Subject: Open-bed fiber laser cutter for job shops

Hello,

Our customers are small sheet-metal shops that still buy in their cut blanks. We want to offer them an open, single-table fiber laser cutting machine with a 2 kW source. We expect to build 300 a year.

It must cut a full 3000 x 1500 mm sheet and carry 800 kg on the table. We need 80 m/min traverse, 10 m/s² acceleration and cut parts true to ±0.1 mm per metre. The raised nozzle should clear the empty table by 130 mm. Sheets are slid in by hand from the front or set down by crane, at 800 to 1000 mm above the floor. Scrap must come out without anyone climbing in.

While cutting, it may take up 5.2 x 3.5 m of floor and 2.4 m of height. For the truck it must be no wider than 2.55 m once anything that unbolts is off, and no heavier than 2.5 t.

The supply is 380 V, three phases, through a 32 A socket, and the rating is 15.6 kW. Chiller and exhaust blower stand apart. The blower draws 2100 m³/h through a 200 mm pipe, and we want 0.5 m/s of downdraught at the cut. Nitrogen arrives at up to 2.5 MPa, oxygen at up to 1 MPa. The laser's fiber cable may not bend tighter than 200 mm radius where it moves, or 100 mm where it lies still. The machine stands in a screened area whose door switch must be able to stop it. Expect sparks, dross and metal dust.

Build cost should stay under €22,000, source and head included. Our factory makes welded frames and sheet-metal work. Its milling machine takes nothing longer than 1000 mm, and special tooling may cost €15,000 in all.

Please send us your proposal.

Regards,
Product management

The designer's answer:

**Where the length goes**

The first question is what moves. If the table carries the sheet under a fixed beam, it needs twice the sheet's length, over 6 m, and the floor allows 5.2 m. It would also have to accelerate 800 kg. So the sheet lies still, and a gantry travels over it with a carriage and a vertical slide.

The bed's length then adds up: 3000 of work, 55 at each end to brake in, 470 for the gantry's end seats, and 180 at each end for folded bellows and buffers. That makes 3940. A 335 deep cabinet at each end brings the body to 4610. Electrics and laser source go in the front one, gas and mains entry in the rear one. A separate cabinet would cost floor and longer cables.

The beam follows the same way: 1500 of work, 45 at each end, a 254 wide carriage, and bellows. It is 2088 long.

**Driving it at 80 m/min**

A ball screw fails along the bed. Even with a 40 mm lead it must turn at 2000 rpm, and a 32 mm screw 3.6 m long whirls at around 300. I use helical racks, module 2, with 30-tooth pinions that advance 200 mm a turn. Through a 5:1 reducer, a 2000 rpm servo gives exactly 80 m/min.

One motor on one side would let the far end of a 1930 mm span lag, so each side gets its own 1.5 kW servo. The moving mass is about 270 kg by estimate, and each rotor adds nearly 30 kg through the gearing. The worst place is the carriage at one end: that side then moves about 190 kg and needs 1900 N at 10 m/s². Its motor gives 21.5 x 5 x 0.95 / 0.0318 = 3210 N at peak and 1070 N continuously, so it can accelerate for about 30 per cent of the cycle.

The carriage needs about 830 N. Its 1 kW servo gives 2130 N at peak and 716 N continuously. For the slide a screw is right: 16 x 10, with a 400 W motor, gives 718 N for 7 kg. That motor has a spring brake, because the slide would fall without power.

If the drives die at full speed, the gantry carries ½ x 330 x 1.33² = 290 J. Two polyurethane buffers of 36 mm stroke share it. With the carriage at one end, the nearer one gets about 170 J, and a pad 40 mm across takes only 160. So all four are 50 across, which still clears the bellows by 6 mm. The same foam then takes 160 x (50 / 40)² = 250 J, or nearly 230 without the strip that hangs below the end seat. If the force grows with the square of the travel, 170 J peaks at about 16 kN. That bends the 25 thick stop at 170 MPa, where its steel yields at 345, and shears its foot at 115, where 130 is the limit. Limit switches trip 50 mm ahead of them. At peak torque, braking takes about 45 mm with the carriage in the middle, and a little more with it at one end, where a buffer catches the rest.

**Straight rails without a long mill**

The accuracy needs rail seats true to hundredths over 3.6 m, and our mill stops at 1000 mm. Sending each bed out to be annealed and milled on a gantry mill would eat into the €22,000 on 300 machines a year. Instead the bed is a plain weldment of 100 x 100 x 6 tube in S235: about 37 m at 17 kg/m, some 620 kg. On each side stand four milled seats, 900 long. They are set on jack screws after all welding, aligned, screwed down and bedded in 3 mm of epoxy. One size 25 rail runs over all four. Uprights stand every 640 mm, so the top tube gives under 0.02 mm beneath the loaded gantry.

For the beam I compare a 200 x 160 x 8 steel box, about 90 kg before any rail seats are welded on, with an aluminium extrusion of about 67 kg. The extrusion wins. Its die forms the feet, the inner webs and the grooves that hold the cast seats, and one die is the kind of tooling the budget allows. Extrusions come bowed and twisted, so the rail, rack and foot seats are cast on in epoxy against a ground master. Under the 62 kg carriage the beam sags about 0.03 mm. Two dowels stand in slots along the beam, because aluminium grows more than the steel bed does.

The carriage is bolted up from 6061 plates, all short enough for our mill. Each reducer stands on a slotted plate with a push screw, which sets the backlash.

**A table that gets burnt**

The beam burns whatever holds the sheet, so the support has to be cheap and quick to change. Fifty toothed slats, laser-cut from 3 mm steel, drop into combs on two welded frames. Their tips are 888 above the floor, and five ball rollers on the front deck stand 6 mm higher to help a sheet in. With 800 kg spread over the table, the busiest 60 x 60 x 4 cross bar carries about 2.3 kN over 1768 mm. That is about 40 MPa and 2 mm of sag, which the height sensor follows. Slats and frames are oiled, not painted, because that sensor needs an earthed sheet.

**Fume, scrap and sparks**

The blower gives 0.58 m³/s. Drawn through the whole table that is about 0.1 m/s. So the bed is divided into six hoppers, each with a motor damper into a central duct, and only the one under the nozzle opens: 0.58 / 1.03 m² = 0.56 m/s. Scrap slides down 65 degree walls into six carts, which roll out sideways. Flame-resistant bellows cover the Y and X rails, and sheet guards keep sparks off the Y bellows.

**Lines to a moving head**

Three drag chains carry fiber, water, gas and cables. Their radii are 200, 220 and 200, and the fiber lies outside the middle, so it never bends below 206 in them as long as dividers keep it there. Inside the Z housing it lies in a loop of 105. Gas hoses are rated for 4 MPa, and the gas bay is vented and walled off from the mains inlet. A slot brush closes the trough in which the long chain runs.

The screen and keyboard stand on a post whose arm bolts to the bed, so they come off for the truck. Four stop buttons and a rear socket for the area's door switch share one safety loop. It brakes the drives at once and takes their torque off 0.3 s later. Whoever started a cut at the console would stand next to an open beam, so the controller takes no start from there. Start and reset sit on a small station, with a fifth stop button in the loop. It comes with the machine, is screwed up outside the screens in full view of the area, and plugs into the rear socket. As that takes only one plug, the door switch and the chiller's flow switch are wired to the station's terminals, in series with its stop button. The model leaves the station out, so it must still be added to the parts list. Of that socket's eight poles the loop takes four, and reset and start two each.

**Making and building**

At this volume nearly everything is sawn, or laser-cut and folded, then welded and painted. Only the console's elbow is sand-cast. Guides, racks, reducers, servos, head, source, chains, bellows and dampers are bought.

The bed is welded, painted and levelled, then gets its seats, rails, racks and slat frames. End seats, beam, carriage, slide and drives follow, then head and housing. Cabinets, electrics, panels, bellows, carts and console come last. For service, slats lift out, the housing's hood swings open, and a rear hatch reaches the X drive. An oiler feeds the Y and X blocks and the racks. The Z blocks and ball nut are greased by hand.

**Against the brief**

- 3000 x 1500 mm: met, with braking room outside it.
- 800 kg table load: met, for a sheet set down flat, with about 40 MPa in the busiest bar and under 100 in its ledges, where S235 yields at 235.
- 80 m/min: met, with nothing in hand, as it takes the servos' full rated speed. 10 m/s²: met at the worst carriage position, for about 30 per cent of the cycle.
- ±0.1 mm per metre: to be tested. The encoders sit on the motors, so rack errors reach the part. If the beam's bolted joints don't slip as it warms, the guide blocks take the side load, which must be worked out before release.
- Nozzle clearance: met, 147 mm. Loading height: met, 888 mm. But with the gantry parked at the rear, the housing's hood overhangs the last 100 mm of a full sheet, so one set down by crane must land that far forward and be pushed back. At 800 kg and a friction of 0.2 that takes 1.6 kN, too much by hand, so crane loading is missed for heavy sheets. The bed must grow by over 100 mm at the rear, for which the floor has 0.52 m left, and its rail seats, rails, bellows and chain be worked out again. Scrap: met for all that falls into the hoppers, but the carts need an aisle of 1 m on each side, and pieces that stay on the cross tubes' flat tops must be raked off with the slats out.
- Floor: met, 4.68 x 3.14 m with the console swung out. Height: met, 2.15 m.
- Truck width: met, 2.32 m without the console. Mass: met at about 2000 kg, to be weighed.
- Supply: met. 15.6 kW is 24 A a phase on average, and the busiest phase is estimated at 28 A.
- Downdraught: 0.56 m/s by calculation, to be tested, as shut dampers leak and air also gets in sideways below the slats and through the 20 mm gap over the carts. If it falls under 0.5, sheet baffles must close the space between the slats and the bed's tubes below them, lengthwise and crosswise.
- Sparks, dross and dust: bellows, guards, slot brush and filter mats are drawn, but how well they keep dust out is to be tested.
- Fiber radii: met as drawn, 206 moving and 105 at rest, the second with only 5 mm in hand. But the model lacks the chains' dividers, without which the fiber can slip in to 179, and clips for the loop. Both must be added.
- Gas pressure: met by valves and hoses; the bought head's limit must be confirmed for 2.5 MPa. Door switch: the rear socket puts it in the safety loop, but its terminals are in the start station, so it is met only once that is added.
- Cost: not costed; parts and hours have yet to be added up against the €22,000. The epoxy seats, single table, tube bed and lack of press tools serve it. The die, the elbow's pattern and the ground master must still be priced against the €15,000.

The weak spots: aligning eight rail seats takes skilled hours on every machine. With the buffers fully squeezed, the Y bellows have 4 mm left and the X bellows none. So the X bellows must lose one of their 43 pleats, which gives them 2 mm and still lets them draw out to 1768, where 1732 is needed. And with no enclosure, safety from the beam rests on the screened area. Whoever starts a cut must first see that nobody is left inside. The console stands in there, and as the open door cuts the drives, it needs a key-locked mode that keeps the beam off and allows only slow moves, under a held button, with the door open. How that mode bridges the door's contacts without bridging a stop button, and how the drives hold the speed down safely, must still be worked out.

**Still too short for the crane**

The model that follows still has the short bed, and no mode for moves with the door open. It can't be released until both, and the side load on the guide blocks, are worked out, and the start station, dividers, clips and shorter X bellows are in it.

design.py (build123d, millimetres) builds the pieces and their assembly, and ends with product, the parts list, where each made piece names the folder of its shop programs. Its other words: bodies: what moves as one, the first standing still; joins: how the copies of a body hold; joints: a tree, each at 0 in the pose drawn; stops: copies that meet at the end of a range; loops: pins that close a linkage; couples: gears, screws, belts and cables; cables: drawn only; order: each copy with the way it comes from, and how far; show: about six seconds of the product at work; along: threaded on before the wire is fixed; slings: cloth or cord fast to two bodies; bends: pressed aside as the other moves; carries: the load of its use; yearly: how many are made in a year; spec: the ratings, loads, sizes and flows of such a product; drives: what moves each axis; tools: tool points with their payload; unit: two parts of one bought reducer or screw. Part 1 of 6:

FILE: design.py
"""Open-bed fiber laser sheet cutter, 3000 x 1500 mm, 2 kW: welded bed, twin-drive gantry, X carriage, Z slide and auto-focus head."""

import math
from contextlib import contextmanager

from build123d import *


X, Y, Z = Vector(1, 0, 0), Vector(0, 1, 0), Vector(0, 0, 1)
SIDES = (1, -1)  # right, left

# ---------------------------------------------------------------- standards
PITCH = {3: 0.5, 4: 0.7, 5: 0.8, 6: 1, 8: 1.25, 10: 1.5, 12: 1, 14: 1, 16: 1.5, 22: 1.5, 24: 3}  # M12 to M22 are fine threads
CLEAR = {3: 3.4, 4: 4.5, 5: 5.5, 6: 6.6, 8: 9, 10: 11}  # ISO 273, medium
SINK = {4: (8, 4.5), 5: (10, 5.5), 6: (11, 6.5), 8: (15, 9)}  # counterbore and its depth
CAP_HEAD = {3: (5.5, 2.5), 4: (7, 3), 5: (8.5, 4), 6: (10, 5), 8: (13, 6), 10: (16, 8)}  # ISO 4762: head, key
BUTTON_HEAD = {3: (5.7, 1.65, 2), 4: (7.6, 2.2, 2.5), 5: (9.5, 2.75, 3), 6: (10.5, 3.3, 4), 8: (14, 4.4, 5)}  # ISO 7380: head, height, key
CLINCH = {3: (4.2, 6.3, 1.5), 4: (5.4, 7.9, 2)}  # self-clinching nuts, for every thread in thin sheet: hole, body, height
EARTH_STUD, EARTH_STUD_L = 5, 12  # self-clinching, masked when the sheet is coated
SERRATED = {4: (4.3, 8, 0.5), 6: (6.4, 11, 0.7)}  # DIN 6798 washers, which bite through the coat and earth a cover: bore, outside, thickness
LEAD_IN = 0.5  # chamfer on bores and sockets; pilots are H7 on h7
THIN, SHEET, THICK, STOUT = 1.5, 2, 3, 4  # sheet metal; the inside radius of a bend is the thickness

# ---------------------------------------------------------------- body
HALF_WIDTH, CORNER_R = 1128, 65
LENGTH = 4610
CABINET_DEPTH, CABINET_Z, DECK_Z = 335, 285, 860
CABINET_H = DECK_Z - SHEET - CABINET_Z
BAND_H, BAND_PLAY = 100, 0.8
SKIRT_H, SKIRT_Y, SKIRT_R = 57, 25, 50
FRONT_HALF = 1050
BAND_SCREWS_Y, BAND_SCREW_DROP = (130, 290), 80
OPENING_HALF, SILL_Z, LINTEL_Z = 1010, 305, 751
DOOR_W, DOOR_H, DOOR_DEPTH, DOOR_GAP = 1006, 439, 20, 3
DOOR_X, DOOR_Z = OPENING_HALF - DOOR_GAP - DOOR_W / 2, SILL_Z + DOOR_GAP + DOOR_H / 2
PIVOT_INSET, PIVOT_D, BUSH_D = 9, 6, 8
PIVOT_X = OPENING_HALF - DOOR_GAP - PIVOT_INSET
DOOR_SWING, STAY_ON_DOOR, STAY_ON_RAIL, STAY_Z, STAY_W, STAY_PIN = 100, (748, 12), (600, 38), 736, 16, 6  # a sliding stay stops each door
STAY_SHUT = Vector(STAY_ON_RAIL) - Vector(STAY_ON_DOOR)
STAY_OPEN = Vector(STAY_ON_RAIL) - Vector(PIVOT_X, PIVOT_INSET) - (Vector(STAY_ON_DOOR) - Vector(PIVOT_X, PIVOT_INSET)).rotate(Axis.Z, DOOR_SWING)
SEAL_W, SEAL_D, SEAL_SQUEEZE = 10, 12, 3  # foam behind the doors' flanges
DOOR_RAIL_W, DOOR_RAIL_T, MULLION_W, MULLION_T = 30, 6, 40, 6
LATCH_GRIP = DOOR_DEPTH + MULLION_T + 0.8  # with play for weld and paint
DOOR_STUD = (11, 80)  # behind the face, above the lower edge
LATCH_X, LATCH_Z, LATCH_W, LATCH_H, LATCH_BORE, LATCH_SCREWS = 51, 558, 38, 106, 22, (-36, 36)
ROLLER_PITCH, ROLLER_Y, ROLLER_H, ROLLER_SCREWS, BALL_D = 362, 300, 34, (-28, 28), 25
ROLLERS_X = [k * ROLLER_PITCH for k in range(-2, 3)]
ROLLER_BAR = (1560, 60, 6)
PROP_T, PROP_W, PROP_Z, PROP_BOLTS = 5, 40, 660, [(25, z) for z in (680, 730)]  # a bracket takes each roller's load to the bed
DECK_LIP, DECK_LIP_HALF, DECK_STUD = 25, 920, (990, 200)

# ---------------------------------------------------------------- bed
TUBE, TUBE_WALL, TUBE_R = 100, 6, 12
LEG_X = 980
BED_LENGTH, BED_Y = LENGTH - 2 * CABINET_DEPTH, LENGTH / 2
BED_INNER, BED_OUTER = LEG_X - TUBE / 2, LEG_X + TUBE / 2
BOTTOM_Z, TOP_Z = 220, 705  # middles of the long tubes
BED_TOP = TOP_Z + TUBE / 2
BAY = (BED_LENGTH - TUBE) / 3
STATIONS = [CABINET_DEPTH + TUBE / 2 + k * BAY for k in range(4)]
BAYS = [y + BAY / 2 for y in STATIONS[:-1]]
UPRIGHT_L, UPRIGHT_Z = TOP_Z - BOTTOM_Z - TUBE, (TOP_Z + BOTTOM_Z) / 2
SPINE_H, SPINE_WALL, SPINE_R = 50, 4, 8
VENT_D = 7  # lets the air out of a tube as it is welded shut
WALL_BOLTS_X, WALL_BOLTS_Z = (-600, -230, 230, 600), (-130, 130)
BED_EARTH_X, TABLE_EARTH_X = 110, 810
FOOT_PLATE, FOOT_PLATE_T, FOOT_PLATE_Z = 115, 25, 82
LEG_L = BOTTOM_Z - TUBE / 2 - FOOT_PLATE_Z - FOOT_PLATE_T
STUD, STUD_L, STUD_Z = 24, 120, 4
PAD_STEPS = [(120, 13), (104, 24), (76, 32)]  # diameter, top
PAD_H = PAD_STEPS[-1][1]
HOPPER_TOP, HOPPER_DEPTH, HOPPER_INSET = 680, 505, 230  # the mouths end 20 over the scrap carts, which shut them
HOPPER_SLOPE, HOPPER_SLANT = math.atan2(HOPPER_DEPTH, HOPPER_INSET), math.hypot(HOPPER_DEPTH, HOPPER_INSET)
HOPPER_W, HOPPER_L = (size - 2 * SHEET * math.sin(HOPPER_SLOPE) for size in (BED_INNER - TUBE / 2, BAY - TUBE))
DAMPER_W, DAMPER_H, DAMPER_T, DAMPER_RIM, DAMPER_AT, DAMPER_SWING = 300, 180, 40, 20, (190, -297), 70  # on each hopper's inner plate
DAMPER_SCREWS = [(u * (DAMPER_W + DAMPER_RIM) / 2, v * (DAMPER_H + DAMPER_RIM) / 2) for u in SIDES for v in SIDES]
DAMPER_SHAFT, DAMPER_MOTOR, SPARK_GRILLE = (DAMPER_H / 2 - 6, -DAMPER_T / 2), 90, (15, 20, 14)  # slots, pitch, width
SUCTION_Z, SUCTION_H, SUCTION_SHIFT = BOTTOM_Z + TUBE / 2, 270, 24  # the duct between the two rows of hoppers
CONDUIT, CONDUIT_Y = 50, (2160, 4268)
SCRAP_W, SCRAP_L, SCRAP_Z, SCRAP_H, SCRAP_LIP, SCRAP_GRIP, SCRAP_OUT = 750, 790, 57, 98, 156, (35, 20), 1000  # one cart under each hopper
CASTOR_H, CASTOR_D, CASTOR_W, CASTOR_TRAIL, CASTOR_OUT, CASTORS_Y = 100, 75, 25, 25, 66, (-200, 200)
SHELF_W, SHELF_H, SHELF_L = 90, 45, 700
RUNNER_H, RUNNER_W, RUNNER_PLAY, RUNNER_FLARE = 45, 35, 10, (70, 33)
PANEL_L, PANEL_PITCH, PANEL_TOP, PANEL_LEDGE = 1312, 1314, 735, 720  # the ledge lies 44 under the passing pinion guard
PANELS_Y = [BED_Y + k * PANEL_PITCH for k in (-1, 0, 1)]
PANEL_SCREWS, PANEL_SCREW_Z = (-610, -380, 0, 380, 610), 245
SIDE_RAIL, SIDE_RAIL_L, SIDE_RAIL_SCREWS, SIDE_RAIL_ACCESS = 30, BED_LENGTH - 4, (-500, 500), 9  # stiffens the right panels' top edge
TIE_W, TIE_T, TIE_Z, TIES_Y = 40, 6, 668, [BED_Y + k * (BED_LENGTH / 2 - 25) for k in (-1, 0, 1)]
BRUSH_Z, BRUSH_BACK = 751, 1150

# ---------------------------------------------------------------- table
SLAT_TIP, SLAT_H, TEETH, TOOTH_PITCH, TOOTH_W, TOOTH_H, TOOTH_TIP = 888, 70, 44, 41, 27, 22, 2
SLAT_L, SLAT_Z = (TEETH - 1) * TOOTH_PITCH + TOOTH_W, SLAT_TIP - SLAT_H
SLAT_PITCH, SLATS_A_FRAME, FIRST_SLAT = 62, 25, 385
FRAME_L = SLAT_PITCH * SLATS_A_FRAME
FRAMES_Y = [FIRST_SLAT - SLAT_PITCH / 2 + (k + 0.5) * FRAME_L for k in range(2)]
SLOTS_Y = [(k - (SLATS_A_FRAME - 1) / 2) * SLAT_PITCH for k in range(SLATS_A_FRAME)]
COMB_Z, COMB_H, COMB_SLOT, COMBS_X = 770, 80, 3.8, (-840, -420, 0, 420, 840)
BAR, BAR_WALL, BAR_R, BAR_L, BARS_Y, BAR_BOLT_X = 60, 4, 8, 1826, (-625, 0, 625), 884
BAR_SLEEVE_D = 14  # keeps the bolt from crushing the bar
LEDGE, LEDGE_T, LEDGE_L = 60, 8, 70
LEDGE_Z = COMB_Z - BAR
GUARD_TOP, GUARD_LIP, GUARD_FOOT = 855, 30, 62
APRON_Y, APRON_HALF, APRON_LIP, APRON_LEDGE_Y = 3456, 920, 60, 3560
APRON_L = LENGTH - CABINET_DEPTH - APRON_Y
APRON_SCREWS_X, APRON_SCREW_DROP = (-800, -270, 270, 800), 30

# ---------------------------------------------------------------- guides, racks and servo drives
RAIL_PITCH = 60
GUIDE = {  # profile rails, sizes 25 and 15; the nipple on a block's end cap: across, long, over the rail's seat
    25: dict(w=23, h=22, screw=6, sink=(11, 9), block=(48, 84, 40), under=5.5, holes=35, thread=8, nipple=(8, 8, 31)),
    15: dict(w=15, h=15, screw=4, sink=(7.5, 5.5), block=(34, 61, 28), under=4.3, holes=26, thread=5, nipple=(6, 16, 22))}
BIG, SMALL = GUIDE[25], GUIDE[15]
BLOCK_H = BIG["block"][2]
SHOULDER = 4
RACK_W, RACK_H, RACK_L, RACK_HOLE, RACK_RISE, RACK_SHOULDER = 22, 24, 900, 10, 12, 3  # module 2 helical, 24 x 24, drawn to its pitch line
RACK_HOLES = [(k - 2.5) * 150 for k in range(6)]
RACK_BACK = 54  # from the pinion's axis
PINION_LEAD, PINION_W, RATIO = 200, 30, 5  # 30 teeth, mm a turn
PINION_D = PINION_LEAD / math.pi
REDUCER_D, REDUCER_L, REDUCER_PILOT, REDUCER_PCD, REDUCER_SHAFT = 115, 140, 80, 100, 25  # size 120 planetary reducer
SERVO = {  # flange, pilot, bolt circle, screw, shaft, shaft length, length
    "Y": (130, 110, 145, 8, 22, 55, 195), "X": (130, 110, 145, 8, 22, 55, 165), "Z": (60, 50, 70, 5, 14, 30, 160)}
PLATE = 15
MOUNT_W, MOUNT_L, MOUNT_SLOT, MOUNT_BOLTS = 116, 184, 6, [(u, v) for u in (-35, 35) for v in (-78, 78)]
PINION_DROP = 2 * PLATE + BLOCK_H - RACK_RISE + 4  # from the reducer's flange
PINION_WINDOW, PINION_GUARD = 76, (-19, 45, 45, 50)  # the guard's open end, back, half width and height
PUSH_U, PUSH_W, PUSH_L, PUSH_SCREWS = 67, 12, 50, (-16, 16)
X_PINION_GUARD, X_GUARD_SCREW = (-27, 42, 45, 48, 68), (58, 10)  # open end, back, half width, height, half width of the flanges
SWITCH_L, SWITCH_NUT, SWITCH_HOLE, SWITCH_GAP, SWITCH_MARGIN = 65, (17, 4), 12.5, 4, 5  # the margin lies between the work area and the switch

# ---------------------------------------------------------------- Y axis and gantry (y from the beam's front face)
BEAM_Y, Y_WORK, Y_BRAKING = 1480, (-890, 2110), 50
Y_RANGE = tuple(end + s * (SWITCH_MARGIN + Y_BRAKING) for end, s in zip(Y_WORK, (-1, 1)))
Y_RAIL_X, Y_RAIL_Z, Y_RAIL_L, Y_DRIVE_X, Y_DRIVE_Y = 965, 775, 3890, 1055, 295  # the rails overhang their seats, to carry the shut bellows
SEAT_X0, SEAT_W, SEAT_STEP, SEATS = 945, 75, 992, 4
GROUT, SEAT_HOLD_X, SEAT_JACKS_X, SEAT_STATIONS = 3, 19, (0, 46), (-270, 270)
SEAT_Z = BED_TOP + GROUT
RACKS_Y = [BED_Y + (k - (SEATS - 1) / 2) * RACK_L for k in range(SEATS)]
SEAT_POINTS = [y + v - BED_Y for y in RACKS_Y for v in SEAT_STATIONS]
Y_BLOCKS = (55, 395)
Y_STOP = dict(w=50, t=25, height=57, top=82, pad=50, long=60, stroke=36, stud=8, thread=14)  # outside the bellows
Y_STOP_X, STOP_FOOT, STOP_NOSE, STRIKER_H = 1089, (134, 90, 20), 10, 28
SWITCH_TAB_W, SWITCH_TAB_Z = 30, (725, 760)
BLOCK_PAD_W, BLOCK_PAD_CUT = 54, 1  # milled under the welded end seat
BASE_Z, BASE_X, BASE_Y, BASE_WING = Y_RAIL_Z + BLOCK_H - BLOCK_PAD_CUT, (938, 1132), (-20, 450), (1114, 60)
RISER_X, RISER_Y, RISER_WINDOW = 1089, 125, (64, 60)
Y_STOP_REACH = BED_Y - BEAM_Y - BASE_Y[0] - Y_RANGE[0] + Y_STOP["long"]  # from the bed's middle to each stop's face
Y_SWITCHES = [BEAM_Y + edge + end + s * SWITCH_MARGIN for edge, end, s in zip(BASE_Y, Y_WORK, (-1, 1))]  # the left seat's base is the flag
SLEEVE_W, SLEEVE_L, SLEEVE_H, SLEEVE_FRONT = 70, 140, 69, RISER_Y - 34
GUSSET_L, GUSSET_H, GUSSET_TOE = 207, 170, 20
RIB, RIBS_Y, RIB_KNEE = 8, (5, 150), (870, 905)
WEB_X, JOIN_X, JOIN_Y, JOIN_TOP = 895, 1044, (-48, 188), 1325
LUG_H, SEAT_TOP_T, SEAT_TOP_Y = 75, PLATE - BLOCK_PAD_CUT, -28
BEAM_Z, BEAM_W, BEAM_H, BEAM_HALF = 1045, 160, 200, JOIN_X
BEAM_WALL, BEAM_SEAT, BEAM_WEB, BEAM_CORE, BEAM_FOOT, BEAM_FOOT_T = 8, 18, 5, 56, 26, 14
BEAM_TOP = BEAM_Z + BEAM_H
BEAM_PAD_X, BEAM_BOLT_HOLE, SEAT_RIB, RACK_SEAT_W = 895, 11.5, 6, 19
SEAT_TOP_Z = BEAM_Z - GROUT - SEAT_TOP_T
BEAM_END_SCREWS = [(14, 191), (146, 191), (9, 84)]
BEAM_BOLTS = [(x, y) for x in (920, 1020) for y in (-BEAM_FOOT / 2, BEAM_W + BEAM_FOOT / 2)]
DOWEL_D, DOWEL_L, DOWEL_SLOT, DOWEL_PLAY, BEAM_DOWEL = 10, 28, 4, 0.04, (970, BEAM_W + BEAM_FOOT / 2)  # they square the beam, and stand in slots along it
MANIFOLD_AT, MANIFOLD, OILER_AT, OILER = (620, 1110), (70, 22, 20), (80, 1170), (96, 75, 150)
BLOCK_OIL_AT, BLOCK_OIL_D, RACK_OIL_AT, RACK_OIL_D, OILER_WINDOW = (950, 225), 11, (1022, 195), 5.5, (70, 110)
COVER_X, COVER_W, COVER_Y, COVER_H = 1140, 88, (-50, 455), 473
COVER_SCREWS = [(y, z) for y in (15, 172) for z in (905, 1305)]
SPACER_L = COVER_X - THIN - JOIN_X - RIB
Y_BELLOWS_X, Y_BELLOWS_W, Y_BELLOWS_Z, Y_BELLOWS_H, Y_PLEAT, Y_FOLDS = 996, 124, 798, 60, 30, 128  # shuts to 136 where 140 is left, and draws out to 3460
FRAME_T, FRAME_TAB, FABRIC = 4, 18, 1  # end frames of the bellows; what a fold takes when shut, with its share of a stiffener
SADDLE_HALF, SADDLE_DEEP, SADDLE_PLAY = 18, 12, 0.5  # the stiffeners ride on the rail
Y_BELLOWS_SCREWS = (-35, 35)
FRONT_BELLOWS_L, REAR_BELLOWS_L = (run - CABINET_DEPTH - FRAME_T for run in (BEAM_Y + BASE_Y[0], LENGTH - BEAM_Y - BASE_Y[1]))

# ---------------------------------------------------------------- X axis and carriage (x from the optical axis, y from the beam's front face)
HEAD_X, X_WORK, X_BRAKING = -115, 1500, 40
X_TRAVEL = X_WORK + 2 * (SWITCH_MARGIN + X_BRAKING)
X_RANGE = (-X_TRAVEL / 2 - HEAD_X, X_TRAVEL / 2 - HEAD_X)
X_RAIL_L, TOP_RAIL_Y, LOW_RAIL_Z, X_DRIVE_Y = 2040, 40, 1125, 190
TOP_BLOCKS, LOW_BLOCKS = (-68, 68), (-85, 85)
CARRIAGE_HALF, CARRIAGE_Z, CARRIAGE_REAR = 127, BEAM_TOP + BLOCK_H, 286
X_STOP = dict(leg=35, t=6, length=56, bolts=(22, 16), height=19, pad=30, long=50, stroke=24, stud=6, thread=6)
X_STOP_X, X_STOP_Y = X_TRAVEL / 2 + CARRIAGE_HALF + X_STOP["long"], 96
X_SWITCH_X, X_SWITCH_Y = X_WORK / 2 + SWITCH_MARGIN + X_PINION_GUARD[2], 195  # the pinion's guard is the flag
CARRIAGE_MANIFOLD_Y, CARRIAGE_OIL_Y, CARRIAGE_OIL_D, X_RACK_OIL_AT = 92, (TOP_RAIL_Y, -26), 17, (101, 157)
CHEEK_Z, CHEEK_REAR, CHEEK_KNEE, CHEEK_TOP, CHEEK_FLAT = 1272, 125, 1325, 1440, 30
HEEL_Y, HEEL_DROP = (54, 64), 22
CHEEK_SCREWS_Y, CHEEK_BOLTS_Z, PLATE_BOLTS_X, BACK_SCREWS_X = (-15, 45, 105), (1340, 1420), (-78, 78), (-90, -45, 45, 90)
X_BELLOWS_Y, X_BELLOWS_Z, X_PLEAT, X_FOLDS = (JOIN_Y[0], 175), (1090, 1307), 24, 86  # shuts to 94, which is left, and draws out to 1810
X_BELLOWS_SCREWS = (0, 90)
X_BELLOWS_FIXED = [(X_BELLOWS_Y[0] + X_PLEAT / 2, 1120), (60, X_BELLOWS_Z[1] - X_PLEAT / 2), (150, X_BELLOWS_Z[1] - X_PLEAT / 2)]

# ---------------------------------------------------------------- Z axis
Z_RANGE = (-154, 4)  # down to 7 under the slats' tips, so that the nozzle can touch the thinnest sheet to calibrate
Z_BASE_Z, Z_BASE_TOP, Z_BASE_T, Z_CHANNEL, Z_FLOOR, Z_SHOULDER = 1060, 1530, 30, 68, 10, 2
Z_BACK, Z_FACE = -BLOCK_H, -BLOCK_H - Z_BASE_T
Z_RAIL_X, Z_RAIL_Z, Z_RAIL_L, Z_BLOCKS = 50, 1272, 420, (1255, 1410)
SUPPORT_W, SUPPORT_H, SUPPORT_CENTRE, SUPPORT_SEAT, SUPPORT_HOLES = 60, 43, 25, 31, (-23, 23)  # BK12 and BF12
FIXED_Z, FIXED_L, FIXED_ROWS, END_Z, END_L = 1444, 25, (6, 19), 1169, 20
SCREW_Y, SCREW_D, SCREW_LEAD, SCREW_TOP = Z_BACK - Z_FLOOR - SUPPORT_CENTRE, 16, 10, 1508
NUT_D, NUT_L, NUT_FLANGE, NUT_FLANGE_T, NUT_FLATS, NUT_PCD, NUT_Z = 28, 57, 48, 10, 40, 38, 1410  # SFU1610
NUT_BLOCK_W, NUT_BLOCK_L, NUT_BLOCK_SCREWS = 54, 40, [(x, z) for x in (-21, 21) for z in (-30, -10)]
NUT_NIPPLE_X, NUT_NIPPLE_HOLE = 29, 9  # a grease gun reaches it through the slide
FIXED_BEARINGS, END_BEARING = (12, 28, 16), (10, 26, 8)  # two 7001 back to back; one 6000
BUMPER_L, COUPLING_D, COUPLING_L, COUPLING_Z = 20, 30, 40, 1492
MOTOR_PLATE_HALF, MOTOR_PLATE_FRONT, MOTOR_PLATE_SCREWS = 75, -108, (-65, -45, 45, 65)
SLIDE_Y, SLIDE_T, SLIDE_HALF, SLIDE_Z, SLIDE_TOP = Z_FACE - SMALL["block"][2], 12, 75, 1215, 1450
SLIDE_FACE = SLIDE_Y - SLIDE_T
FLAG_X, FLAG_W, FLAG_Z, FLAG_H, FLAG_SCREWS = 60, 42, 1330, 30, [(67, 1322), (67, 1338)]
Z_SWITCH_X, Z_SWITCH_LEAD, Z_SWITCH_EARS = 90, 3, (-15, 15)  # the flag trips each switch so far before the stop
Z_SWITCHES = [FLAG_Z + end + s * (FLAG_H / 2 - Z_SWITCH_LEAD) for end, s in zip(Z_RANGE, (-1, 1))]
MAST_Z, MAST_W, MAST_STEM, MAST_SCREWS = 1418, 80, 56, [(x, z) for x in (-16, 16) for z in (1426, 1442)]
NOZZLE_Z, OPTIC_Y, FOCUS_RANGE, LENS_Z = 1035, -155, 12, 190
HEAD_SCREWS = [(x, z) for x in (-50, 50) for z in (1295, 1360)]
HEAD_H, PLUG_L, DRAWERS_Z = 385, 130, (125, 225)
HOUSING_Z, HOUSING_H, HOUSING_FRONT, HOUSING_LIP, HOUSING_STEP = 1056, 712, -205, 92, 1325
HOUSING_HALF = CARRIAGE_HALF + SHEET
HOUSING_SCREWS_Z = (1090, 1230, 1490)
BACK_HATCH = dict(w=190, h=280, lap=(21, 12), rows=(-120, 120), t=THIN)  # for the X drive
BACK_HATCH_Z, KEY_NOTCH = 1457, 50  # the notch lets a key reach the X drive's push screw
HOOD_HALF, HOOD_FRONT, HOOD_R, MAGNET_D, MAGNET_T, MAGNET_X, MAGNETS_Z = 111, -255, 24, 12, 3, 101, (1410, 1160, 1660)
HOOD_BACK, HOOD_H = HOUSING_FRONT - MAGNET_T, HOUSING_H - SHEET - 1
WINDOW_H, WINDOW_TOP, WINDOW_FOOT = 152, 90, 152
HINGE_AT, HINGES_Z, HINGE_L, HINGE_SCREWS, HINGE_LEAF = (-119, -211), (1212, 1604), 56, (-16, 16), (-188, -222)
CATCH_X, CATCH_Z, CATCH_OUT, CATCH_REACH = 119, 1360, 11, 20  # a turn catch locks the hood

# ---------------------------------------------------------------- drag chains: closed nylon carriers, links not drawn
CHAIN_W, CHAIN_H, CHAIN_WALL, CHAIN_TAB, CHAIN_SCREWS, Z_CHAIN_W = 76, 54, 1.5, 40, (-22, 22), 88
CHAIN_RISE = CHAIN_H / 2 + CHAIN_WALL
Y_CHAIN_X, Y_CHAIN_R, Y_CHAIN_BEND, Y_CHAIN_FIXED, Y_CHAIN_MOVING = 1074, 200, 2945, 2450, 1844
Y_CHAIN_Z = CABINET_Z + SHEET + CHAIN_RISE + Y_CHAIN_R
ARM_BRACKET_W, ARM_BRACKET_L, ARM_BRACKET_T, ARM_BRACKET_X, ARM_BRACKET_Y = 58, 42, 5, (1063, 1085), 420
X_CHAIN_Y, X_CHAIN_Z, X_CHAIN_R, X_CHAIN_BEND, X_CHAIN_FIXED, X_CHAIN_MOVING = 340, 1430, 220, -397, 80, 58
TRAY_Z, TRAY_HALF, TRAY_W, TRAY_H = X_CHAIN_Z - X_CHAIN_R - CHAIN_RISE - SHEET, 970, 88, 40
TRAY_BRACKETS, TRAY_BRACKET_W, TRAY_BRACKET_DROP, TRAY_BRACKET_SCREWS = (-X_SWITCH_X, -260, 260, X_SWITCH_X), 70, 26, (-20, 20)
GUIDE_EAR, BACK_WINDOW = (-205, 40), (68, 120, 1616, 1674)
Z_CHAIN_R, Z_CHAIN_TOP, Z_CHAIN_MOVING, Z_CHAIN_FIXED = 200, 2145, 1720, 1750
Z_CHAIN_Y, Z_CHAIN_Z = CARRIAGE_REAR - CHAIN_RISE - Z_CHAIN_R, Z_CHAIN_TOP - CHAIN_H / 2 - Z_CHAIN_R

# ---------------------------------------------------------------- console (x, y from the post's axis)
POST_X, POST_Y, ARM_Z = 1541, 502, 225
POST_W, POST_D, POST_WALL, POST_R, POST_TOP = 80, 60, 4, 8, 1268  # EN 10219, with corners of 6.4 to 9.6
SOCKET_R, PASSAGE_R = 7.5, 10
ARM_FLANGE, ARM_FLANGE_T, ARM_BOLTS, ARM_BORE = (150, 100), 10, [(y, z) for y in (-55, 55) for z in (-25, 25)], 40
ELBOW_W, ELBOW_D, ELBOW_LEG, ELBOW_R, ELBOW_THROAT, ELBOW_SOCKET, ELBOW_PLAY, ELBOW_DRAFT = 110, 80, 142, 105, 8, 50, 1, 1.5
ELBOW_SCREWS = (ELBOW_LEG - 12, ELBOW_LEG - 38)  # set screws press each tube into a corner of its socket
ELBOW_SEAT = ELBOW_LEG - ELBOW_SOCKET
ARM_L, POST_L = POST_X - ELBOW_SEAT - BED_OUTER - ARM_FLANGE_T, POST_TOP - ARM_Z - ELBOW_SEAT
SWIVEL_Z, SWIVEL_CAP, SWIVEL_TOP, SWIVEL_BORE, SWIVEL_WALL = 1228, 1276, 1295, 36, 8
SWIVEL_SCREWS, POST_SCREWS, SWIVEL_PORT = [(x, y) for x in (-30, 30) for y in (-18, 18)], (10, 30), 30
SWIVEL_RANGE = (-30, 90)  # keeps the tray 120 clear of the passing gantry
MONITOR_W, MONITOR_H, MONITOR_D, MONITOR_GLASS, LEAN = 367, 592, 45, 3, 15
MONITOR_Y, MONITOR_Z = -124, 1261  # its lower rear edge
VESA, VESA_UP = [(x, z) for x in (-50, 50) for z in (-50, 50)], 296  # VESA 100
STOP_UP, STOP_HOLE, MONITOR_PORT = 50, 22.5, (-90, 60, 26)
HANGER_W, HANGER_T, HANGER_R, HANGER_UP, HANGER_FOOT = 120, 6, 8, 365, 130
DESK_X, DESK_FRONT, DESK_D, DESK_Z, DESK_H = (-231, 299), -317, 165, 1191, 21
KEYBOARD, KEYBOARD_X, MOUSE, MOUSE_X = (325, 125, 9), -55, (64, 108, 30), 232

# ---------------------------------------------------------------- inside the cabinets (cabinet's own frame, z from its underside)
WALL_Y = CABINET_DEPTH - SHEET
TRUNK_PORT, PORT_R = (Y_CHAIN_X, 34, 76, 54), 6  # x, z, width, height
PLATE_X, PLATE_Z, PLATE_W, PLATE_H, PLATE_STAND, PLATE_FOOT = -230, 195, 1300, 290, 20, 26
PLATE_SCREWS = [(x, z * (PLATE_H / 2 + 14)) for x in (-600, -200, 200, 600) for z in SIDES]
UNIT_EAR = 10
PLATE_UNITS = {  # width, depth, height, places on the mounting plate
    "Servo drive": (70, 180, 170, [(-100, 25), (-10, 25), (80, 25)]), "Z servo drive": (45, 150, 150, [(160, 25)]),
    "Mains filter": (60, 50, 100, [(-570, -65)]), "Earth bar": (120, 14, 16, [(-380, -100)]),
    "Height controller": (130, 45, 90, [(310, -70)]), "Computer": (200, 80, 180, [(530, 25)]), "Focus driver": (75, 35, 100, [(-230, -65)])}
WALL_UNITS = {  # on the rear cabinet's wall
    "Filter regulator": (55, 70, 170, [(-220, 260)]), "Proportional valve": (50, 55, 100, [(-325, 225)]),
    "Gas valve": (40, 60, 80, [(-425, 215), (-560, 215)]), "Gas manifold": (80, 50, 30, [(-680, 190)])}
REAR_HATCH = dict(w=560, h=300, lap=(20, 20), rows=(-100, 100), t=SHEET)  # for the gas bay and the mains inlet
REAR_HATCHES = [(s * 450, 292) for s in SIDES]
DIN_X, DIN_Z, DIN_L, DIN_SCREWS = -395, 90, 500, (-230, 0, 230)  # EN 60715 rail, 35 x 7.5
MODULES = {  # width, depth, places along the rail
    "Main breaker": (72, 70, [-212]), "Breaker": (54, 70, [-147, -91]), "Control breaker": (36, 70, [-44]), "Contactor": (45, 85, [-1, 46]),
    "Safety relay": (23, 105, [82]), "Power supply": (60, 115, [126]), "Terminal block": (80, 45, [198])}
BOARD_W, BOARD_H, BOARD_T, BOARD_AT, BOARD_STAND, STAND_OFF_D = 160, 100, 1.6, (310, 80), 10, 4.2
BOARD_TERMINALS, BOARD_ROW, BOARD_HEADER = [19 * k - 60 for k in range(6)], 43, 64
BOARD_HOLES = [(x, s * y) for x, y in ((-75, 45), (6.5, 33), (75, 45)) for s in SIDES]
FAN, FAN_H, FAN_HOLES, FANS = 120, 38, 105, [(-700, 120), (-240, 110)]
GRILLE, GRILLE_L, FILTER_T, MAT, FAN_GUARD_T = (9, 11, 6), 90, 15, (96, 114, 12), 2  # slots, pitch, width
OUTLET_AT, GAS_VENTS = (150, 385), [(-300, 120), (-650, 120)]  # high in each corner's side; low in the gas bay
CONTROL_Y, CONTROLS_Z = 270, (405, 315)  # in each corner's side
CONTROLS = {(True, -1): ("Main switch", "Stop button"), (True, 1): ("Key switch", "Hole plug"), **{(False, s): ("Emission lamp", "Stop button") for s in SIDES}}
PARTITION_X, PARTITION_PORT = 140, (202, 26)  # parts the gas bay from the mains inlet
SOURCE, SOURCE_AT, SOURCE_SCREWS = (482, 260, 132), (700, 175), [(x, y) for x in (-253, 253) for y in (-100, 100)]
WATER_PORTS, WATER_PORT_Z, NIPPLE_L, NIPPLE_PORT = (150, 185), 50, 75, 20  # in the source's back; the nipples reach through the wall
CONSOLE_PORT = (LEG_X + 15, 245, 36)
DUCT_D, DUCT_Z, DUCT_OUT, DUCT_IN, DAMPER_PORT = 200, 145, 60, 30, (445, 290)
INLET_AT, INLET_BORE, INLET_HOLES = (820, 110), 56, 60  # IEC 60309 panel inlet
BULKHEAD_AT, BULKHEAD_PORTS, BULKHEAD_SCREWS = (-500, 90), [(k - 2.5) * 30 for k in range(6)], (-105, 105)
BULKHEAD_TUBES = (8, 8, 16, 16, 10, 10)  # water to the head and back, water to the source and back, oxygen, nitrogen
INTERLOCK_AT, INTERLOCK_D = (930, 110), 16
FRONT_STUDS, REAR_STUD, BED_EARTH_WINDOW = [(1000, 60), (-1000, 60), (-520, 200)], (720, 60), 30  # for each door's strap, and the cabinets' own earths
HOSE_PORT, SWITCH_PORT, ARM_PORT = (CONDUIT / 2 - BED_INNER, 50, 50), 14, 25


# ================================================================ features
def along(point, way):
    """A place at a point, with its z along way."""
    return Plane(Vector(point), z_dir=Vector(way)).location


def block(x0, x1, y0, y1, z0, z1, mode=Mode.ADD):
    with Locations(((x0 + x1) / 2, (y0 + y1) / 2, (z0 + z1) / 2)):
        Box(abs(x1 - x0), abs(y1 - y0), abs(z1 - z0), mode=mode)


def bosses(points, way, d, length, mode=Mode.ADD):
    with Locations(*[along(p, way) for p in points]):
        Cylinder(d / 2, length, align=(Align.CENTER, Align.CENTER, Align.MIN), mode=mode)


def holes(points, way, d, depth):
    bosses(points, way, d, depth, Mode.SUBTRACT)


def counterbores(points, way, size, depth):
    holes(points, way, CLEAR[size], depth)
    holes(points, way, *SINK[size])


def blind_taps(points, way, size, depth):
    """The thread, and three pitches more at the tap drill's size."""
    holes(points, way, size, depth)
    holes(points, way, round(size - PITCH[size], 1), depth + 3 * PITCH[size])


def lead_in(part, d):
    """Chamfers both mouths of a bore."""
    chamfer([e for e in part.edges().filter_by(GeomType.CIRCLE) if abs(2 * e.radius - d) < 0.01], LEAD_IN)


def prism(face, axis, start, end, mode=Mode.ADD):
    """Extrudes a sketch along an axis; its coordinates are the other two, in the order x, y, z."""
    plane, way = {"x": (Plane.YZ, X), "y": (Plane.XZ, Y), "z": (Plane.XY, Z)}[axis]
    extrude(Pos(way * start) * plane.location * face, amount=end - start, dir=way, mode=mode)


def outline(points):
    return Face(Wire.make_polygon([(u, v, 0) for u, v in points]))


def bent_section(points, t):
    """Sheet of thickness t on the left of a line of corners; a corner's third number is its inside radius."""
    corners = [Vector(p[0], p[1]) for p in points]
    ways = [(b - a).normalized() for a, b in zip(corners, corners[1:])]
    lefts = [Z.cross(w) for w in ways]
    edges = [Edge.make_line(corners[k], corners[k] + lefts[k] * t) for k in (0, -1)]
    for shift in (0, t):
        last = corners[0] + lefts[0] * shift
        for k in range(1, len(corners) - 1):
            turn = math.atan2(ways[k - 1].cross(ways[k]).Z, ways[k - 1].dot(ways[k]))
            inside = points[k][2] if len(points[k]) > 2 else t
            radius = inside + t if turn > 0 else -inside
            centre = corners[k] - ways[k - 1] * radius * math.tan(turn / 2) + lefts[k - 1] * radius
            arc = [centre - n.normalized() * (radius - shift) for n in (lefts[k - 1], lefts[k - 1] + lefts[k], lefts[k])]
            edges += [Edge.make_line(last, arc[0]), Edge.make_three_point_arc(*arc)]
            last = arc[2]
        edges.append(Edge.make_line(last, corners[-1] + lefts[-1] * shift))
    return Face(Wire.combine(edges)[0])


def fold(axis, points, t, start, end):
    prism(bent_section(points, t), axis, start, end)


def box_section(w, h, wall, r):
    with BuildSketch(mode=Mode.PRIVATE) as section:
        RectangleRounded(w, h, r)
        RectangleRounded(w - 2 * wall, h - 2 * wall, r - wall, mode=Mode.SUBTRACT)
    return section.sketch


def rounded(w, h, r, at=(0, 0)):
    with BuildSketch(mode=Mode.PRIVATE) as section:
        with Locations(at):
            RectangleRounded(w, h, r)
    return section.sketch


def angle_section(leg, t):
    return outline([(0, 0), (leg, 0), (leg, t), (t, t), (t, leg), (0, leg)])


def turned(profile, mode=Mode.ADD):
    """Revolves (radius, z) corners about z."""
    revolve(Plane.XZ.location * outline(profile), Axis.Z, mode=mode)


def hexagon(across, z0, z1, mode=Mode.ADD):
    r = across / math.sqrt(3)
    prism(outline([(r * math.cos(k * math.pi / 3), r * math.sin(k * math.pi / 3)) for k in range(6)]), "z", z0, z1, mode)


def square(pitch):
    return [(u * pitch / 2, v * pitch / 2) for u in SIDES for v in SIDES]


def bolt_circle(d):
    return square(d / math.sqrt(2))


def rail_holes(length):
    count = length // RAIL_PITCH
    return [(k - (count - 1) / 2) * RAIL_PITCH for k in range(count)]


def block_holes(guide, centres):
    return [(a + u, b + v) for a, b in centres for u, v in square(guide["holes"])]


def unit_screws(height, places):
    return [(x, z + s * (height / 2 + UNIT_EAR)) for x, z in places for s in SIDES]


def hatch_screws(hatch, x, z):
    return [(x + s * (hatch["w"] + hatch["lap"][0]) / 2, z + v) for s in SIDES for v in hatch["rows"]]


def hinge_screws():
    return [z + v for z in HINGES_Z for v in HINGE_SCREWS]


def fan_screws():
    return [(x + u, y + v) for x, y in FANS for u, v in square(FAN_HOLES)]


def screws_of(units):
    return [point for _, _, height, places in units.values() for point in unit_screws(height, places)]


def grilles(places):
    slots, pitch, width = GRILLE
    with BuildSketch(mode=Mode.PRIVATE) as vents:
        with Locations(*places):
            with GridLocations(0, pitch, 1, slots):
                SlotOverall(GRILLE_L, width)
    return vents.sketch


def prop_bolts():
    return [(x - PROP_T / 2 + u, z) for x in ROLLERS_X for u, z in PROP_BOLTS]


def hopper_place(side, turn, half):
    """Where a plate hangs in a cell; y from the middle of the bay."""
    return Pos(side * (BED_INNER + TUBE / 2) / 2, 0, HOPPER_TOP) * Rot(Z=turn) * Pos(0, half, 0) * Rot(X=math.degrees(HOPPER_SLOPE))


def damper_place(side):
    return hopper_place(side, 90 * side, HOPPER_W / 2) * Pos(*DAMPER_AT, -SHEET)


SOURCE_FEET = [(SOURCE_AT[0] + u, SOURCE_AT[1] + v) for u, v in SOURCE_SCREWS]
INLET_SCREWS = [(INLET_AT[0] + u, INLET_AT[1] + v) for u, v in square(INLET_HOLES)]
BULKHEAD_FIXINGS = [(BULKHEAD_AT[0] + u, BULKHEAD_AT[1]) for u in BULKHEAD_SCREWS]
REAR_HATCH_SCREWS = [point for at in REAR_HATCHES for point in hatch_screws(REAR_HATCH, *at)]
SIDE_NAME = {1: "right", -1: "left"}
RIGHT_PANELS, SIDE_RAIL_Z = ("Arm side panel", "Chain side panel", "Right side panel"), PANEL_TOP - SIDE_RAIL / 2
MIDDLE_TIE_SCREW_Z = 2 * TIE_Z + TIE_T - SIDE_RAIL_Z  # the middle tie's leg points down, clear of the gantry's rising lines
NUTS = {  # the clinch nuts of each sheet, in its own coordinates: size, where their bodies stand, the way they point
    **{piece: [(4, [(HALF_WIDTH - BED_OUTER - SHEET, y, SIDE_RAIL_Z - CABINET_Z) for y in SIDE_RAIL_SCREWS], -X)] for piece in RIGHT_PANELS},
    **{f"{SIDE_NAME[s].title()} door": [(4, [(s * (STAY_ON_DOOR[0] - DOOR_X), STAY_ON_DOOR[1], DOOR_H / 2)], Z)] for s in SIDES},
    "Right housing side": [(4, [(CATCH_X, HOUSING_FRONT + SHEET, CATCH_Z - HOUSING_Z)], Y)],
    "Apron": [(4, [(x, APRON_L - SHEET, -APRON_SCREW_DROP) for x in APRON_SCREWS_X], -Y)],
    "Rear panel": [(4, [(x, SHEET, z) for x, z in INLET_SCREWS + BULKHEAD_FIXINGS + REAR_HATCH_SCREWS], Y)],
    **{f"{SIDE_NAME[s].title()} corner": [(4, [(-s * SHEET, y, DECK_Z - BAND_SCREW_DROP - CABINET_Z) for y in BAND_SCREWS_Y], X * -s)] for s in SIDES},
    "Front floor": [(4, [(x, y, 0) for x, y in fan_screws() + SOURCE_FEET], -Z)],
    "Front wall": [(4, [(PLATE_X + x, SHEET, PLATE_Z + z) for x, z in PLATE_SCREWS], Y)],
    "Rear wall": [(4, [(x, SHEET, z) for x, z in screws_of(WALL_UNITS)], Y)],
    "Mounting plate": [(4, [(x, SHEET, z) for x, z in screws_of(PLATE_UNITS) + [(DIN_X + u, DIN_Z) for u in DIN_SCREWS]], Y)],
    "Chain tray": [(4, [(X_CHAIN_FIXED + CHAIN_TAB / 2, v, 0) for v in CHAIN_SCREWS], -Z)],
    "Housing back": [(4, [(u, THICK, Z_CHAIN_FIXED - CHAIN_TAB / 2 - HOUSING_Z) for u in CHAIN_SCREWS], Y),
                     (4, [(x, 0, z) for x, z in hatch_screws(BACK_HATCH, 0, BACK_HATCH_Z - HOUSING_Z)], -Y)],
    "Left housing side": [(3, [(-CARRIAGE_HALF, HINGE_LEAF[0], z - HOUSING_Z) for z in hinge_screws()], X)],
    "Hood": [(3, [(THIN - HOOD_HALF, HINGE_LEAF[1], z - HOUSING_Z) for z in hinge_screws()], X)]}
NUTS["Chain side panel"].append((4, [(Y_CHAIN_X - BED_OUTER + u, Y_CHAIN_FIXED - CHAIN_TAB / 2 - PANELS_Y[1], 0) for u in CHAIN_SCREWS], -Z))
NUTS["Chain side panel"].append((4, [(HALF_WIDTH - BED_OUTER - SHEET, TIES_Y[1] - PANELS_Y[1], SIDE_RAIL_Z - CABINET_Z)], -X))


def nut_holes(piece, t):
    for size, points, way in NUTS[piece]:
        holes(points, -way, CLINCH[size][0], t)


# ================================================================ bed
def make_top_tube():
    with BuildPart() as tube:
        prism(box_section(TUBE, TUBE, TUBE_WALL, TUBE_R), "y", -BED_LENGTH / 2, BED_LENGTH / 2)
        holes([(Y_RAIL_X + SEAT_HOLD_X - LEG_X, y, TUBE / 2) for y in SEAT_POINTS], -Z, 6, TUBE_WALL)
    return tube.part


def make_bottom_tube(arm=False):
    with BuildPart() as tube:
        prism(box_section(TUBE, TUBE, TUBE_WALL, TUBE_R), "y", -BED_LENGTH / 2, BED_LENGTH / 2)
        holes([(TUBE / 2, y + v - BED_Y, PANEL_SCREW_Z - BOTTOM_Z) for y in PANELS_Y for v in PANEL_SCREWS], -X, 6, TUBE_WALL)
        if arm:
            holes([(TUBE / 2, POST_Y - BED_Y + y, ARM_Z - BOTTOM_Z + z) for y, z in ARM_BOLTS], -X, 6, TUBE_WALL)
            holes([(TUBE / 2, POST_Y - BED_Y, ARM_Z - BOTTOM_Z)], -X, ARM_PORT, TUBE_WALL)
    return tube.part


def make_cross_tube(end=False):
    with BuildPart() as tube:
        prism(box_section(TUBE, TUBE, TUBE_WALL, TUBE_R), "x", -BED_INNER, BED_INNER)
        if end:
            holes([(x, -TUBE / 2, 0) for x in (*WALL_BOLTS_X, BED_EARTH_X)] + [(x, -TUBE / 2, z - TOP_Z) for x, z in prop_bolts()], Y, 6, TUBE_WALL)
            holes([(TABLE_EARTH_X, 0, TUBE / 2)], -Z, 6, TUBE_WALL)
        else:
            holes([(BED_INNER / 2, 0, -TUBE / 2)], Z, VENT_D, TUBE_WALL)
    return tube.part


def make_upright(end=False):
    with BuildPart() as tube:
        prism(box_section(TUBE, TUBE, TUBE_WALL, TUBE_R), "z", -UPRIGHT_L / 2, UPRIGHT_L / 2)
        if end:
            holes([(0, -TUBE / 2, z) for z in WALL_BOLTS_Z], Y, 6, TUBE_WALL)
        else:
            holes([(0, -TUBE / 2, 0)], Y, VENT_D, TUBE_WALL)
    return tube.part


def make_spine():
    with BuildPart() as tube:
        prism(box_section(TUBE, SPINE_H, SPINE_WALL, SPINE_R), "y", -(BAY - TUBE) / 2, (BAY - TUBE) / 2)
        holes([(0, 0, -SPINE_H / 2)], Z, VENT_D, SPINE_WALL)
    return tube.part


def make_leg():
    with BuildPart() as leg:
        prism(box_section(TUBE, TUBE, TUBE_WALL, TUBE_R), "z", 0, LEG_L)
    return leg.part


def make_foot_plate():
    with BuildPart() as plate:
        with BuildSketch():
            RectangleRounded(FOOT_PLATE, FOOT_PLATE, 6)
        extrude(amount=FOOT_PLATE_T)
        holes([(0, 0, FOOT_PLATE_T)], -Z, STUD, FOOT_PLATE_T)
    return plate.part


def pad_profile():
    """The foot's outside as (radius, z), from the floor up, each step chamfered."""
    points, z = [], 0
    for d, top in PAD_STEPS:
        points += [(d / 2, z), (d / 2, top - 3), (d / 2 - 3, top)]
        z = top
    return points


def make_foot_pad():
    with BuildPart() as pad:
        turned([(STUD / 2, 0), *pad_profile(), (STUD / 2, PAD_H)])
    return pad.part


def make_rail_seat():
    """Origin under the rail's centre line; the rail bears on the low shoulder, the rack on the high one."""
    x0, step, back = SEAT_X0 - Y_RAIL_X, SEAT_STEP - Y_RAIL_X, Y_DRIVE_X - RACK_BACK - Y_RAIL_X
    rail = Y_RAIL_Z - SEAT_Z
    rack = rail + RACK_RISE
    with BuildPart() as seat:
        with BuildSketch(Plane.XZ):
            Polygon((x0, 0), (x0 + SEAT_W, 0), (x0 + SEAT_W, rack), (back, rack), (back, rack + RACK_SHOULDER), (step, rack + RACK_SHOULDER),
                    (step, rail + SHOULDER), (BIG["w"] / 2, rail + SHOULDER), (BIG["w"] / 2, rail), (x0, rail), align=None)
        extrude(amount=RACK_L / 2, both=True)
        holes([(0, y, rail) for y in rail_holes(RACK_L)], -Z, 6, rail)
        blind_taps([(back + RACK_HOLE, y, rack) for y in RACK_HOLES], -Z, 6, 15)
        for x, top in zip(SEAT_JACKS_X, (rail, rack)):
            holes([(x, y, top) for y in SEAT_STATIONS], -Z, 6, top)
        counterbores([(SEAT_HOLD_X, y, rail + SHOULDER) for y in SEAT_STATIONS], -Z, 6, rail + SHOULDER)
    return seat.part


def make_grout():
    with BuildPart() as grout:
        block(SEAT_X0 - Y_RAIL_X, BED_OUTER - TUBE_R - Y_RAIL_X, -SEATS * RACK_L / 2, SEATS * RACK_L / 2, 0, GROUT)
        holes([(x, y, 0) for x in (*SEAT_JACKS_X, SEAT_HOLD_X) for y in SEAT_POINTS], Z, CLEAR[6], GROUT)
    return grout.part


def make_hopper_plate(width, port=False):
    """Hangs from its upper edge, which lies along x. The port's bars run down the slope, and keep slugs out of the damper."""
    slots, pitch, slot = SPARK_GRILLE
    with BuildPart() as plate:
        with BuildSketch():
            Polygon((-width / 2, 0), (HOPPER_INSET - width / 2, -HOPPER_SLANT), (width / 2 - HOPPER_INSET, -HOPPER_SLANT), (width / 2, 0), align=None)
            if port:
                with Locations(DAMPER_AT):
                    with GridLocations(pitch, 0, slots, 1):
                        SlotOverall(DAMPER_H, slot, rotation=90, mode=Mode.SUBTRACT)
                    with Locations(*DAMPER_SCREWS):
                        Circle(CLEAR[5] / 2, mode=Mode.SUBTRACT)
        extrude(amount=-SHEET)
    return plate.part


def suction_half(z):
    """Half the duct's width, z over its underside: its sides lie a damper's depth from the hoppers."""
    return (BED_INNER + TUBE / 2 - HOPPER_W) / 2 + (HOPPER_TOP - SUCTION_Z - z) / math.tan(HOPPER_SLOPE) - (SHEET + DAMPER_T) / math.sin(HOPPER_SLOPE)


def suction_outline(low):
    return [(suction_half(low), low), (suction_half(SUCTION_H), SUCTION_H), (-suction_half(SUCTION_H), SUCTION_H), (-suction_half(low), low)]


def make_suction_duct():
    """One bay long, with a window to each of the bay's two dampers; origin under the bay's middle."""
    with BuildPart() as duct:
        fold("y", suction_outline(THIN + THIN * math.cos(HOPPER_SLOPE)), THIN, SUCTION_SHIFT - BAY / 2, SUCTION_SHIFT + BAY / 2)
        with Locations(*[Pos(0, 0, -SUCTION_Z) * damper_place(s) * Pos(0, 0, -DAMPER_T) for s in SIDES]):
            Box(DAMPER_W, DAMPER_H, 4 * THIN, mode=Mode.SUBTRACT)
    return duct.part


def make_suction_floor():
    with BuildPart() as floor:
        with BuildSketch():
            Rectangle(2 * suction_half(2 * THIN), BAY)
        extrude(amount=THIN)
    return floor.part

def make_suction_cap(outlet):
    with BuildPart() as cap:
        with BuildSketch(Plane.XZ):
            Polygon(*suction_outline(0), align=None)
            if outlet:
                with Locations((0, CABINET_Z + DUCT_Z - SUCTION_Z)):
                    Circle(DUCT_D / 2 + 1, mode=Mode.SUBTRACT)
        extrude(amount=THIN / 2, both=True)
    return cap.part


def make_conduit():
    """Keeps sparks and dross off the gas and water hoses."""
    with BuildPart() as conduit:
        prism(box_section(CONDUIT, CONDUIT, SHEET, 2 * SHEET), "y", 0, CONDUIT_Y[1] - CONDUIT_Y[0])
    return conduit.part


def make_runner():
    """Hangs under the bottom tubes and steers the carts in; its ends are flared."""
    end, (flare, out) = BED_OUTER + 10, RUNNER_FLARE
    with BuildPart() as runner:
        fold("x", [(RUNNER_W, 0), (0, 0), (0, -RUNNER_H)], THICK, -BED_OUTER + TUBE_R, BED_OUTER - TUBE_R)
        fold("z", [(-end - flare, out), (-end, 0), (end, 0), (end + flare, out)], THICK, -RUNNER_H, -2 * THICK)
    return runner.part


def make_ledge():
    with BuildPart() as ledge:
        prism(angle_section(LEDGE, LEDGE_T), "x", -LEDGE_L / 2, LEDGE_L / 2)
        holes([(0, BED_INNER - BAR_BOLT_X, LEDGE_T)], -Z, 8, LEDGE_T)
    return ledge.part


def make_scrap_pan():
    """Its corners are welded. The tall end stops on the bed's tube, and is folded over for a grip."""
    w, e, (out, down) = SCRAP_W / 2, 2 * SHEET, SCRAP_GRIP
    with BuildPart() as pan:
        fold("x", [(-w, SCRAP_H), (-w, 0), (w, 0), (w, SCRAP_H)], SHEET, e, SCRAP_L - e)
        fold("y", [(-out, SCRAP_LIP - down), (-out, SCRAP_LIP), (0, SCRAP_LIP), (0, 0), (SCRAP_L, 0), (SCRAP_L, SCRAP_H)], SHEET, e - w, w - e)
    return pan.part


def make_castor_shelf():
    """Origin on the pan's end wall, at the shelf's underside."""
    with BuildPart() as shelf:
        fold("y", [(0, SHELF_H), (0, 0), (SHELF_W, 0)], THICK, -SHELF_L / 2, SHELF_L / 2)
        holes([(CASTOR_OUT, y, 0) for y in CASTORS_Y], Z, CLEAR[10], THICK)
    return shelf.part


def make_side_panel(piece):
    """A trough along the bed: origin on the tube's face, at the trough's underside. The left one is shut by a ledge, the right ones by the brush."""
    w = HALF_WIDTH - BED_OUTER
    top = [(w, PANEL_TOP - CABINET_Z)] if piece in RIGHT_PANELS else [(w, PANEL_LEDGE - CABINET_Z), (SHEET, PANEL_LEDGE - CABINET_Z)]
    with BuildPart() as panel:
        fold("y", [(SHEET, -SKIRT_H), (SHEET, 0), (w, 0), *top], SHEET, -PANEL_L / 2, PANEL_L / 2)
        holes([(SHEET, y, PANEL_SCREW_Z - CABINET_Z) for y in PANEL_SCREWS], -X, CLEAR[6], SHEET)
        if piece in RIGHT_PANELS:
            k = RIGHT_PANELS.index(piece)
            holes([(w, TIES_Y[k] - PANELS_Y[k], (MIDDLE_TIE_SCREW_Z if k == 1 else SIDE_RAIL_Z) - CABINET_Z)], -X, CLEAR[4], SHEET)
            nut_holes(piece, SHEET)
        if piece == "Arm side panel":
            y, half = POST_Y - PANELS_Y[0], ARM_FLANGE[0] / 2 + 3
            block(0, 10, y - half, y + half, -SKIRT_H, SHEET, Mode.SUBTRACT)
    return panel.part


def side_rail_screws():
    return [y + v for y in PANELS_Y for v in SIDE_RAIL_SCREWS]


def make_side_rail():
    with BuildPart() as rail:
        prism(box_section(SIDE_RAIL, SIDE_RAIL, SHEET, 2 * SHEET), "y", -SIDE_RAIL_L / 2, SIDE_RAIL_L / 2)
        for s, d in ((-1, CLEAR[4]), (1, SIDE_RAIL_ACCESS)):  # the screws pass the outer wall, and bear on the inner one
            holes([(s * SIDE_RAIL / 2, y - BED_Y, 0) for y in side_rail_screws() + TIES_Y], X * -s, d, SHEET)
    return rail.part


def make_panel_tie():
    """Reaches from the top tube, under the Y chain's upper run, to the side rail; the middle one is turned over, and holds the panel."""
    reach = HALF_WIDTH - SHEET - BED_OUTER
    with BuildPart() as tie:
        fold("y", [(0, 0), (reach, 0), (reach, PANEL_TOP - TIE_Z)], TIE_T, -TIE_W / 2, TIE_W / 2)
        holes([(reach, 0, SIDE_RAIL_Z - TIE_Z)], -X, 4, TIE_T)
    return tie.part


def make_y_stop():
    """Stands on its foot; the buffer points to -y."""
    with BuildPart() as stop:
        with BuildSketch(Plane.XZ):
            Rectangle(Y_STOP["w"], Y_STOP["top"], align=(Align.CENTER, Align.MIN))
        extrude(amount=-Y_STOP["t"])
        holes([(0, 0, Y_STOP["height"])], Y, Y_STOP["stud"], Y_STOP["t"])
    return stop.part


def make_stop_foot():
    with BuildPart() as foot:
        with BuildSketch():
            Rectangle(*STOP_FOOT[:2])
        extrude(amount=STOP_FOOT[2])
    return foot.part


def make_switch_tab():
    """Origin on the top tube's side, at the tab's top."""
    reach = Y_STOP_X - BED_OUTER
    with BuildPart() as tab:
        fold("y", [(reach + SWITCH_TAB_W / 2, 0), (0, 0), (0, SWITCH_TAB_Z[0] - SWITCH_TAB_Z[1])], STOUT, -SWITCH_TAB_W / 2, SWITCH_TAB_W / 2)
        holes([(reach, 0, 0)], -Z, SWITCH_HOLE, STOUT)
    return tab.part


def make_x_stop():
    """An angle; the buffer points to -y."""
    back, half = X_STOP["bolts"]
    with BuildPart() as angle:
        prism(angle_section(X_STOP["leg"], X_STOP["t"]), "x", -X_STOP["length"] / 2, X_STOP["length"] / 2)
        holes([(u * half, back, X_STOP["t"]) for u in SIDES], -Z, CLEAR[8], X_STOP["t"])
        holes([(0, 0, X_STOP["height"])], Y, X_STOP["stud"], X_STOP["t"])
    return angle.part


# ================================================================ table
def make_slat():
    root = SLAT_H - TOOTH_H
    tooth = [(TOOTH_W / 2, root), (TOOTH_TIP / 2, SLAT_H), (-TOOTH_TIP / 2, SLAT_H), (-TOOTH_W / 2, root)]
    teeth = [(((TEETH - 1) / 2 - k) * TOOTH_PITCH + u, v) for k in range(TEETH) for u, v in tooth]
    with BuildPart() as slat:
        with BuildSketch(Plane.XZ):
            Polygon((-SLAT_L / 2, 0), (SLAT_L / 2, 0), *teeth, align=None)
        extrude(amount=THICK / 2, both=True)
    return slat.part


def make_comb():
    with BuildPart() as comb:
        with BuildSketch(Plane.YZ):
            Rectangle(FRAME_L - 2, COMB_H, align=(Align.CENTER, Align.MIN))
            with Locations(*[(y, SLAT_Z - COMB_Z) for y in SLOTS_Y]):
                Rectangle(COMB_SLOT, COMB_H, align=(Align.CENTER, Align.MIN), mode=Mode.SUBTRACT)
        extrude(amount=THICK / 2, both=True)
    return comb.part


def make_table_bar():
    with BuildPart() as bar:
        prism(box_section(BAR, BAR, BAR_WALL, BAR_R), "x", -BAR_L / 2, BAR_L / 2)
        holes([(s * BAR_BOLT_X, 0, BAR / 2) for s in SIDES], -Z, CLEAR[8], BAR)
        holes([(s * BAR_BOLT_X, 0, BAR / 2) for s in SIDES], -Z, BAR_SLEEVE_D + 0.5, BAR_WALL)
        holes([(TABLE_EARTH_X, 0, BAR / 2)], -Z, 6, BAR_WALL)
    return bar.part


def make_guard():
    """Keeps the sparks off the Y bellows."""
    h = GUARD_TOP - COMB_Z
    with BuildPart() as guard:
        fold("y", [(-GUARD_FOOT, 0), (0, 0), (0, h), (-GUARD_LIP, h)], SHEET, 1 - FRAME_L / 2, FRAME_L / 2 - 1)
        holes([(BAR_BOLT_X - BED_INNER, y, SHEET) for y in BARS_Y], -Z, CLEAR[8], SHEET)
    return guard.part
